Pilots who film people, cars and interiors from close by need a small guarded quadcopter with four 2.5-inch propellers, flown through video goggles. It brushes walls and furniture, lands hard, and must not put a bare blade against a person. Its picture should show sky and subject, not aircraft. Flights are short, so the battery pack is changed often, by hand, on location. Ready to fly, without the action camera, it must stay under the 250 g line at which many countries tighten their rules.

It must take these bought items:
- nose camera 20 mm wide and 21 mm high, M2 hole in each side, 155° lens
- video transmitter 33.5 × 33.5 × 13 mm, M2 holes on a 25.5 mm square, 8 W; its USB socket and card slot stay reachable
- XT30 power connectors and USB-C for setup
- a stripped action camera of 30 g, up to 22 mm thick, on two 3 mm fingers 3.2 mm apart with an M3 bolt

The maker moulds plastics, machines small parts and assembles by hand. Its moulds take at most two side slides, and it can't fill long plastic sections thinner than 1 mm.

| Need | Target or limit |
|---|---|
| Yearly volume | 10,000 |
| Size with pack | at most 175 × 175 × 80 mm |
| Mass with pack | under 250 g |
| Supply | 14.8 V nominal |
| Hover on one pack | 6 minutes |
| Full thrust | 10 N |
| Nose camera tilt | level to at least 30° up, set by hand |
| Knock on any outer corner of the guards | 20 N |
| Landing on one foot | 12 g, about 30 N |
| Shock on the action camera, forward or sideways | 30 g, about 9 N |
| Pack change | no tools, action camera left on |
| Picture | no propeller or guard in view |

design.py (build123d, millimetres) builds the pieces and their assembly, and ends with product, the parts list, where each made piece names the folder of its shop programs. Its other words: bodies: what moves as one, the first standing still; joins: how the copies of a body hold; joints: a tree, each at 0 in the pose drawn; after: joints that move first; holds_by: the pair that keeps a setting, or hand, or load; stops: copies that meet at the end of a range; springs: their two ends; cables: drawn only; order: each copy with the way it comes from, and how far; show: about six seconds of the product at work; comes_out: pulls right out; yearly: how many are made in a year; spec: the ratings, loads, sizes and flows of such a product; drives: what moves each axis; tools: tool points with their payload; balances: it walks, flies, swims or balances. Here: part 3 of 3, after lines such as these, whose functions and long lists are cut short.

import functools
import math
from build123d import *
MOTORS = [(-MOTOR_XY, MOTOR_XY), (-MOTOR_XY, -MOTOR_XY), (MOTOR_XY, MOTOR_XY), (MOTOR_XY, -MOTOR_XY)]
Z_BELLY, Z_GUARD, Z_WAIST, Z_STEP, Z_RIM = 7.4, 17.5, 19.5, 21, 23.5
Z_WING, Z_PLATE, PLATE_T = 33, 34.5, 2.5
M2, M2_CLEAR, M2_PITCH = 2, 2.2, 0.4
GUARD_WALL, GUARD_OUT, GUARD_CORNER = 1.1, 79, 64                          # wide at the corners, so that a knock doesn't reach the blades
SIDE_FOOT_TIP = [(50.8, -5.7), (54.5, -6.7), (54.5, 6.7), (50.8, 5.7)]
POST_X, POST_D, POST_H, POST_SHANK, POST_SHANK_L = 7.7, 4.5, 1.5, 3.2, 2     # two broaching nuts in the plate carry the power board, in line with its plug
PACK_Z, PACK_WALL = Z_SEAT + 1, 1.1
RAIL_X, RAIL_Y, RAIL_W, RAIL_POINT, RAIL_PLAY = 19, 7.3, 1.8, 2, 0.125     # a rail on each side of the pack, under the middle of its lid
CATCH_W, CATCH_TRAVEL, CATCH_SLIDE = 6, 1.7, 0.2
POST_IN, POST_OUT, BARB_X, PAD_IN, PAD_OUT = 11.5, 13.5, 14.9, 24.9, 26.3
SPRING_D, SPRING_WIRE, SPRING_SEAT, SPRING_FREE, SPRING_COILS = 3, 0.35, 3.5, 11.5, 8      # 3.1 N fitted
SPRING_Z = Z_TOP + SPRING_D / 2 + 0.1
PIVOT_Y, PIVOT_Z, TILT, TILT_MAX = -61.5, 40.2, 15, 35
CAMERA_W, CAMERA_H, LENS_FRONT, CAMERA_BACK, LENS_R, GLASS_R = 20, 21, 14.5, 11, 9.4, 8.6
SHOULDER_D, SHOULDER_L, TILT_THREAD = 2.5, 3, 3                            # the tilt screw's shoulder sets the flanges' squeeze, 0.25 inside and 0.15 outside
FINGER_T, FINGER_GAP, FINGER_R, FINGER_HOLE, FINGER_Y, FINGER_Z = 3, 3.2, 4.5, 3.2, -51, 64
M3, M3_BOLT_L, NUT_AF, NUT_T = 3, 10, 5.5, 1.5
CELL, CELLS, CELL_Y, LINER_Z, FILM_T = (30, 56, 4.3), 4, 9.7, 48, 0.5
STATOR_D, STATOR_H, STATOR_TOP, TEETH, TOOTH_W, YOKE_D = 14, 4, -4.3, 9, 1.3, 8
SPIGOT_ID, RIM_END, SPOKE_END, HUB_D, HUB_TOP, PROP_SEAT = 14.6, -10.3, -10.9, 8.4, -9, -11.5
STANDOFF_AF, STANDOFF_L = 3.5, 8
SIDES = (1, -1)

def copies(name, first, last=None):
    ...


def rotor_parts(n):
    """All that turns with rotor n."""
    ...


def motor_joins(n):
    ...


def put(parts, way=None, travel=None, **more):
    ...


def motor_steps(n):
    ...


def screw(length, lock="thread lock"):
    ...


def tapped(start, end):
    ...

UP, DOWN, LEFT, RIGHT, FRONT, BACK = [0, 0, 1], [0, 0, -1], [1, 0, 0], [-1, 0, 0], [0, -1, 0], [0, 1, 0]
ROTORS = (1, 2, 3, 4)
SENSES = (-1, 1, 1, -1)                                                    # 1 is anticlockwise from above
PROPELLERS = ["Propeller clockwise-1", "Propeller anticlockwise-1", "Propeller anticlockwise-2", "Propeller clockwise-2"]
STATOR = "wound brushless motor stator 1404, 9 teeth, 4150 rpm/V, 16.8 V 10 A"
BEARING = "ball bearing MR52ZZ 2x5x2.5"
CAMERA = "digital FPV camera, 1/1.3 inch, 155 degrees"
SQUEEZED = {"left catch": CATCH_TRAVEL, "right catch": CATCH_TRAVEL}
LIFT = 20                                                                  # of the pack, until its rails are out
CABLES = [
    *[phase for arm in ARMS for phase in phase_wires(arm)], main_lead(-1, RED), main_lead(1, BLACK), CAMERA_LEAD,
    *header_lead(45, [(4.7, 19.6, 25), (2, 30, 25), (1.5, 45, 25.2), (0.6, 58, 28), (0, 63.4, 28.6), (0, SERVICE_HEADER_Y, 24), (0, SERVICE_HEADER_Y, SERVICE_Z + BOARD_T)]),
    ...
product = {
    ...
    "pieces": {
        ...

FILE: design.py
        "Service board": {"folder": "service_board", "material": "FR4", "finish": "yellow"},
        "Stator core": {"bought": STATOR, "material": "electrical steel M270-35A", "finish": "#2f6b45 paint", "grams": 2},
        "Stator winding": {"bought": STATOR, "material": "copper", "finish": "copper", "grams": 1.3},
        "Magnet": {"bought": "arc magnet N52H 3 x 4.5 x 0.6", "material": "steel", "finish": "nickel", "grams": 0.06},
        "Bearing outer ring": {"bought": BEARING, "material": "steel", "finish": "steel", "grams": 0.13},
        "Bearing inner ring": {"bought": BEARING, "material": "steel", "finish": "steel", "grams": 0.07},
        "Shim": {"bought": "shim washer 2 x 3 x 0.2", "material": "brass", "finish": "brass"},
        "Shaft clip": {"bought": "DIN6799 1.5"},
        "Camera": {"bought": CAMERA, "material": "aluminium", "finish": "#1b1b1c paint", "grams": 15,
                   "threads": [tapped((side * CAMERA_W / 2, 0, 0), (side * (CAMERA_W / 2 - 4), 0, 0)) for side in SIDES]},
        "Camera lens": {"bought": CAMERA, "material": "glass", "finish": "#33343a glass", "grams": 1},
        "Video transmitter": {"bought": "digital video transmitter 5.8 GHz, 7.4 to 26.4 V 8 W", "material": "aluminium", "finish": "#1b1b1c paint", "grams": 16},
        "Video aerial": {"bought": "printed dipole aerial 5.8 GHz, 18 x 4, with coaxial lead and U.FL plug", "material": "FR4", "finish": "black plastic", "grams": 0.15},
        "Receiver": {"bought": "radio receiver module 2.4 GHz, 5 V 0.5 W, with dipole", "material": "FR4", "finish": "#1b1b1c plastic", "grams": 1.2},
        "Dipole tip": {"bought": "wire aerial 2.4 GHz, tinned end", "material": "copper", "finish": "tin"},
        "Power plug": {"bought": "XT30UPB-M plug, 20 A, 40 A peak", "material": "PA6", "finish": "yellow plastic", "grams": 0.9},
        "Pack socket": {"bought": "XT30PW-F socket, 20 A, 40 A peak", "material": "PA6", "finish": "yellow plastic", "grams": 1.2},
        "Balance socket": {"bought": "5-way balance socket, 2 mm pitch", "material": "PA6", "finish": "white plastic", "grams": 0.4},
        "USB socket": {"bought": "USB Type-C receptacle, 16 pins", "material": "stainless steel 304", "finish": "stainless steel", "grams": 0.5},
        "Capacitor": {"bought": "low-ESR electrolytic capacitor 220 uF 35 V, 8 x 12", "material": "aluminium", "finish": "black plastic", "grams": 1.1},
        "Cell": {"bought": "lithium-polymer pouch cell 3.7 V 550 mAh 75C", "material": "aluminium", "finish": "aluminium", "grams": 14.5},
        "Cushion": {"bought": "self-adhesive foam pad 13 x 14 x 2.5", "material": "foam", "finish": "black foam"},
        "Seat pad": {"bought": "self-adhesive foam pad 18 x 8 x 1.5", "material": "foam", "finish": "black foam"},
        "Lead sleeve": {"bought": "braided sleeve 4 mm", "material": "PET", "finish": "#121213 plastic", "grams": 0.05},
        "Grommet": {"bought": "silicone grommet for flight controllers, 3 bore, for a 4 hole", "material": "silicone", "finish": "black rubber", "grams": 0.07},
        "Spacer": {"bought": "round spacer M2, 3 x 4", "material": "aluminium", "finish": "aluminium"}, "Washer": {"bought": "ISO7089 M2"},
        "Broaching nut": {"bought": "knurled broaching nut M2, 1.5 high, 3.3 over the knurl, for a 3.2 hole in laminate", "material": "steel", "finish": "tin", "threads": [tapped((0, 0, POST_H), (0, 0, -POST_SHANK_L))]},
        "Lead grommet": {"bought": "rubber cable grommet, 4.5 bore, for a 6.5 hole in a 2.5 panel", "material": "silicone", "finish": "black rubber", "grams": 0.14},
        "Standoff": {"bought": "hexagon standoff M2x8, tapped through", "material": "aluminium", "finish": "#1c1c1e anodised", "threads": [tapped((0, 0, 0), (0, 0, STANDOFF_L))]},
        "Insert": {"bought": "INSERT M2x3", "finish": "#4a4a4c nickel"},
        "Board screw": {"bought": "TAPPING 1.7x5"},
        "Stack screw": {"bought": "ISO10642 M2x10", "material": "titanium", "finish": "#77777a steel", "grams": 0.16},      # set with thread lock
        "Belly screw": {"bought": "ISO4762 M2x18", "material": "titanium", "finish": "#77777a steel", "grams": 0.34},      # dry, so that it comes undone before the stack screw
        "Mount bolt": {"bought": "knurled thumb screw M3x10, 9 head", "material": "aluminium", "finish": "#1c1c1e anodised",
                       "threads": [{"male": True, "d": M3, "pitch": 0.5, "from": [0, 0, 0], "to": [0, 0, -M3_BOLT_L]}]},
        "Mount nut": {"bought": "ISO4035 M3"},
        "Motor screw": screw(5), "Short screw": screw(5), "Frame screw": screw(8),
        "Propeller screw": screw(7, "nylon patch"),           # liquid thread lock would craze the polycarbonate
        "Tilt screw": {"bought": "low head shoulder screw 2.5 x 3, M2x3, with nylon patch", "material": "steel", "finish": "blackened steel",
                       "threads": [{"male": True, "d": M2, "pitch": M2_PITCH, "from": [0, 0, -SHOULDER_L], "to": [0, 0, -SHOULDER_L - TILT_THREAD]}]},
    },

    "bodies": {
        "frame": ["Body-1"],
        **{f"rotor {n}": rotor_parts(n) for n in ROTORS},
        "camera": ["Camera-1", "Camera lens-1", *copies("Tilt screw", 1, 2)],
        "left catch": ["Catch-1"], "right catch": ["Catch-2"],
        "pack": ["Pack tray-1", "Pack lid-1", *copies("Cell", 1, CELLS), "Pack pad-1", "Pack liner-1", "Pack barrier-1", "Pack board-1", "Cushion-1", "Pack socket-1", "Balance socket-1"],
    },
    "joins": [
        *[join for n in ROTORS for join in motor_joins(n)],
        # knurled inserts, melted in hot
        *[[f"Insert-{k}", host, "press"] for k, host in enumerate(["Guard-1", "Guard-1", "Guard-2", "Guard-2", "Guard-1", "Guard-2", "Body-1", "Body-1", *["Top shell-1"] * 4], 1)],
        *[[nut, "Motor plate-1", "press"] for nut in copies("Broaching nut", 1, 2)],
        ["Capacitor-1", "Control board-1", "solder"], ["Capacitor-1", "Control board-1", "glue"],      # a bead of silicone along each side of the can
        ["USB socket-1", "Service board-1", "solder"], ["Power plug-1", "Power board-1", "solder"], ["Pack socket-1", "Pack board-1", "solder"],
        *[[f"{aerial}-{k}", f"Guard-{k}", "glue"] for aerial in ("Video aerial", "Dipole tip") for k in (1, 2)], ["Balance socket-1", "Pack tray-1", "glue"],
        ["Pack lid-1", "Pack tray-1", "weld"],                             # ultrasonic
        # the rest are stuck with tape
        ["Receiver-1", "Body-1", "glue"], ["Seat pad-1", "Top shell-1", "glue"], *[[sleeve, "Motor plate-1", "glue"] for sleeve in copies("Lead sleeve", 1, 4)],
        ["Pack liner-1", "Pack tray-1", "glue"], ["Cell-1", "Pack liner-1", "glue"], *[[f"Cell-{k}", f"Cell-{k + 1}", "glue"] for k in range(1, CELLS)], ["Pack pad-1", f"Cell-{CELLS}", "glue"],
        ["Pack barrier-1", "Cell-2", "glue"], ["Cushion-1", "Pack board-1", "glue"], ["Cushion-1", "Pack barrier-1", "glue"],
    ],
    "joints": [
        *[{"name": f"rotor {n}", "type": "hinge", "on": "frame", "moves": f"rotor {n}", "at": [x, y, Z_PLATE + STATOR_TOP], "axis": [0, 0, sense]} for n, (x, y), sense in zip(ROTORS, MOTORS, SENSES)],
        {"name": "camera tilt", "type": "hinge", "on": "frame", "moves": "camera", "at": [0, PIVOT_Y, PIVOT_Z], "axis": RIGHT, "range": [-TILT, TILT_MAX - TILT], "holds_by": ["Isolator-1", "Camera-1"]},
        *[{"name": name, "type": "slide", "on": "frame", "moves": name, "at": [side * POST_OUT, 0, SPRING_Z], "axis": [-side, 0, 0], "range": [0, CATCH_TRAVEL]} for name, side in zip(SQUEEZED, SIDES)],
        {"name": "pack", "type": "slide", "on": "frame", "moves": "pack", "at": [0, RAIL_Y, PACK_Z], "axis": UP, "range": [0, LIFT], "comes_out": True, "after": SQUEEZED, "holds_by": ["Catch-1", "Pack tray-1"]},
    ],
    "stops": [{"joint": name, "at": at, "between": [f"Catch-{k}", "Top shell-1"]} for k, name in enumerate(SQUEEZED, 1) for at in (0, CATCH_TRAVEL)]
             + [{"joint": "camera tilt", "at": at, "between": ["Camera-1", stop]} for at, stop in ((-TILT, "Body-1"), (TILT_MAX - TILT, "Camera surround-1"))],
    "springs": [{"copy": f"Catch spring-{k}", "from": ["frame", [side * SPRING_SEAT, 0, SPRING_Z]], "to": [name, [side * POST_IN, 0, SPRING_Z]]} for k, (name, side) in enumerate(zip(SQUEEZED, SIDES), 1)],
    # 2.3 mN m/A: 5 A steady, 10 A peak. It hovers near 18,000 rpm, and full throttle is near 40,000
    "drives": [{"joint": f"rotor {n}", "by": [f"Stator core-{n}", f"Flux ring-{n}"], "rated": 0.0115, "peak": 0.023, "speed": 240000, "brake": False} for n in ROTORS],
    "tools": [{"on": "Accessory mount-1", "at": [0, FINGER_Y, FINGER_Z], "payload_kg": 0.03}],
    "balances": True,
    # Pack rail: four cells in series, 14.8 V (16.8 V full), 5.5 A in hover, 20 A steady, 40 A peak; through the pack board's 60 A fuse, the XT30,
    #   the power board's surge filter, two 1 mm2 PTFE leads and a 0.5 milliohm shunt to the control board, which limits the current to that peak.
    #   Nothing in the pack switches it off in flight: the controller measures volts and charge, and warns the pilot to land.
    #   A five-way ribbon takes the cells' taps to the balance socket. The pack is charged off the aircraft, on its adapter, which watches each cell.
    # 7 V rail: regulator on the control board, 40 V in, 0.15 A: the four gate drivers.
    # 5 V rail: converter on the control board, 1 A (or USB, 0.5 A): receiver. 3.3 V rail: regulator, 0.6 A: processors and inertial sensor.
    # Motors 1 to 4: each a bridge of six 30 V transistors (20 A) with its gate driver and controller; three 26 AWG phase wires in a sleeve under the arm.
    #   Position comes from back-EMF, and the bridge brakes.
    # Video transmitter: pack rail, 0.5 A, and UART 4, by a six-way loom; it feeds the camera by a micro-coaxial lead, and its two aerials by coaxial leads.
    #   All four are laid in the open body, and are long enough to be plugged with the transmitter outside the belly.
    # Receiver: UART 2, four-way loom; its dipole lies in the front channels of the guards.
    # USB-C socket and boot button: six-way loom from the service board, where a TVS array clamps the data pair and the 5 V at the socket.
    # Stop: the radio's arming switch or a lost link turns the bridges off; taking the pack out cuts all power.
    "cables": CABLES,
    "order": [
        put("Motor plate-1"), put("Lead grommet-1", UP, 6), put(copies("Broaching nut", 1, 2), UP, 6),
        *[step for n in ROTORS for step in motor_steps(n)],
        put(copies("Lead sleeve", 1, 4), DOWN, 12),
        {"group": "controller", "steps": [put("Control board-1"), put("Capacitor-1", UP, 12), put(copies("Grommet", 1, 4), UP, 8), put(copies("Spacer", 1, 4), UP, 8)]},
        # The standoffs are held with a spanner and the stack screws locked while both are in the open
        put(copies("Stack screw", 1, 4), UP, 14), put(copies("Washer", 1, 4), DOWN, 10), put("@controller", DOWN, 14), put(copies("Washer", 5, 8), DOWN, 6), put(copies("Standoff", 1, 4), DOWN, 8),
        # The pack leads are soldered now, with both boards bare; the shell lifts off over the plug and leaves them be
        {"group": "inlet", "steps": [put("Power board-1"), put("Power plug-1", UP, 6)]},
        put("@inlet", UP, 10), put(copies("Short screw", 7, 8), UP, 16),
        {"group": "service", "steps": [put("Service board-1"), put("USB socket-1", UP, 6)]},
        {"group": "left guard", "steps": [put("Guard-1"), put(copies("Insert", 1, 2), UP, 8), put("Insert-5", DOWN, 8), put("Video aerial-1", DOWN, 18)]},
        {"group": "right guard", "steps": [put("Guard-2"), put(copies("Insert", 3, 4), UP, 8), put("Insert-6", DOWN, 8), put("Video aerial-2", DOWN, 18)]},
        {"group": "body", "steps": [put("Body-1"), put(copies("Insert", 7, 8), UP, 6), put("Receiver-1", UP, 30),
                                    put("@left guard", LEFT, 60), put("@right guard", RIGHT, 60), put(copies("Short screw", 1, 2), DOWN, 25), put(copies("Dipole tip", 1, 2), DOWN, 25),
                                    put("@service", path=[[0, -2, 0], [0, 0, 25]]), put(copies("Board screw", 1, 2), UP, 25)]},
        put("@body", DOWN, 40),
        {"group": "shell", "steps": [put("Top shell-1"), put(copies("Insert", 9, 10), DOWN, 6), put(copies("Insert", 11, 12), UP, 6), put("Seat pad-1", UP, 6),
                                     put("Catch-1", path=[[-CATCH_TRAVEL, 0, 0], [0, 0, -14]]), put("Catch-2", path=[[CATCH_TRAVEL, 0, 0], [0, 0, -14]]), put(copies("Catch spring", 1, 2), DOWN, 6)]},
        put("@shell", UP, 30), put(["Frame screw-1", "Frame screw-3", *copies("Frame screw", 5, 6)], UP, 20), put(copies("Short screw", 3, 4), DOWN, 35),
        {"group": "nose", "steps": [put("Camera surround-1"), put("Isolator-1", RIGHT, 5), put("Isolator-2", LEFT, 5), put(["Camera-1", "Camera lens-1"], DOWN, 25),
                                    put("Isolator-3", LEFT, 8), put("Isolator-4", RIGHT, 8), put("Tilt screw-1", LEFT, 12), put("Tilt screw-2", RIGHT, 12)]},
        put("@nose", UP, 30), put(["Frame screw-2", "Frame screw-4"], UP, 25),
        put("Accessory mount-1", UP, 12), put(copies("Short screw", 5, 6), UP, 20), put("Mount nut-1", LEFT, 6), put("Mount bolt-1", RIGHT, 14),
        put("Video transmitter-1", DOWN, 25), put("Belly cover-1", DOWN, 25), put(copies("Belly screw", 1, 4), DOWN, 25),
        put(PROPELLERS, DOWN, 28), put(copies("Propeller screw", 1, 8), DOWN, 28),
        {"group": "outlet", "steps": [put("Pack board-1"), put("Pack socket-1", FRONT, 6), put("Cushion-1", BACK, 6)]},
        {"group": "cells", "steps": [put("Cell-1"), *[put(cell, UP, 6) for cell in copies("Cell", 2, CELLS)], put("Pack pad-1", UP, 6), put("Pack barrier-1", FRONT, 6), put("@outlet", FRONT, 8)]},
        {"group": "pack", "steps": [put("Pack tray-1"), put("Balance socket-1", UP, 22), put("Pack liner-1", UP, 18), put("@cells", UP, 22), put("Pack lid-1", UP, 16)]},
        put("@pack", UP, 30, aside={"Catch-1": [-CATCH_TRAVEL, 0, 0], "Catch-2": [CATCH_TRAVEL, 0, 0]}),
    ],
    "show": [
        {"move": SQUEEZED, "seconds": 0.3}, {"move": {"pack": LIFT}, "seconds": 0.5}, {"move": {"pack": 0}, "seconds": 0.5}, {"move": {name: 0 for name in SQUEEZED}, "seconds": 0.2},
        {"move": {"camera tilt": -TILT}, "seconds": 0.4}, {"move": {"camera tilt": TILT_MAX - TILT}, "seconds": 0.6},
        {"move": {"camera tilt": 0, **{f"rotor {n}": 360 for n in ROTORS}}, "seconds": 0.8, "steady": True},
        {"move": {f"rotor {n}": 1800 for n in ROTORS}, "seconds": 1.6, "steady": True},
        {"move": {f"rotor {n}": 3240 + 360 * sense for n, sense in zip(ROTORS, SENSES)}, "seconds": 1.6, "steady": True},
    ],
    "spec": {"size": [158, 158, 69], "grams": 249, "volts": 14.8, "watts": 81, "run_hours": 0.1,
             # full thrust; a knock on a guard's corner; a landing at 12 g on one foot; the payload at 30 g
             "loads": [*[{"on": f"Motor bell-{n}", "newtons": 2.5, "way": UP, "at": [x, y, Z_PLATE + PROP_SEAT]} for n, (x, y) in zip(ROTORS, MOTORS)],
                       {"on": "Guard-1", "newtons": 20, "way": [-1, 1, 0], "at": [(GUARD_OUT + GUARD_CORNER) / 2, -(GUARD_OUT + GUARD_CORNER) / 2, Z_STEP]},
                       {"on": "Body-1", "newtons": 30, "way": UP, "at": [SIDE_FOOT_TIP[0][0], 0, 0]},
                       {"on": "Accessory mount-1", "newtons": 9, "way": FRONT, "at": [-FINGER_GAP, FINGER_Y, FINGER_Z]}]},
}
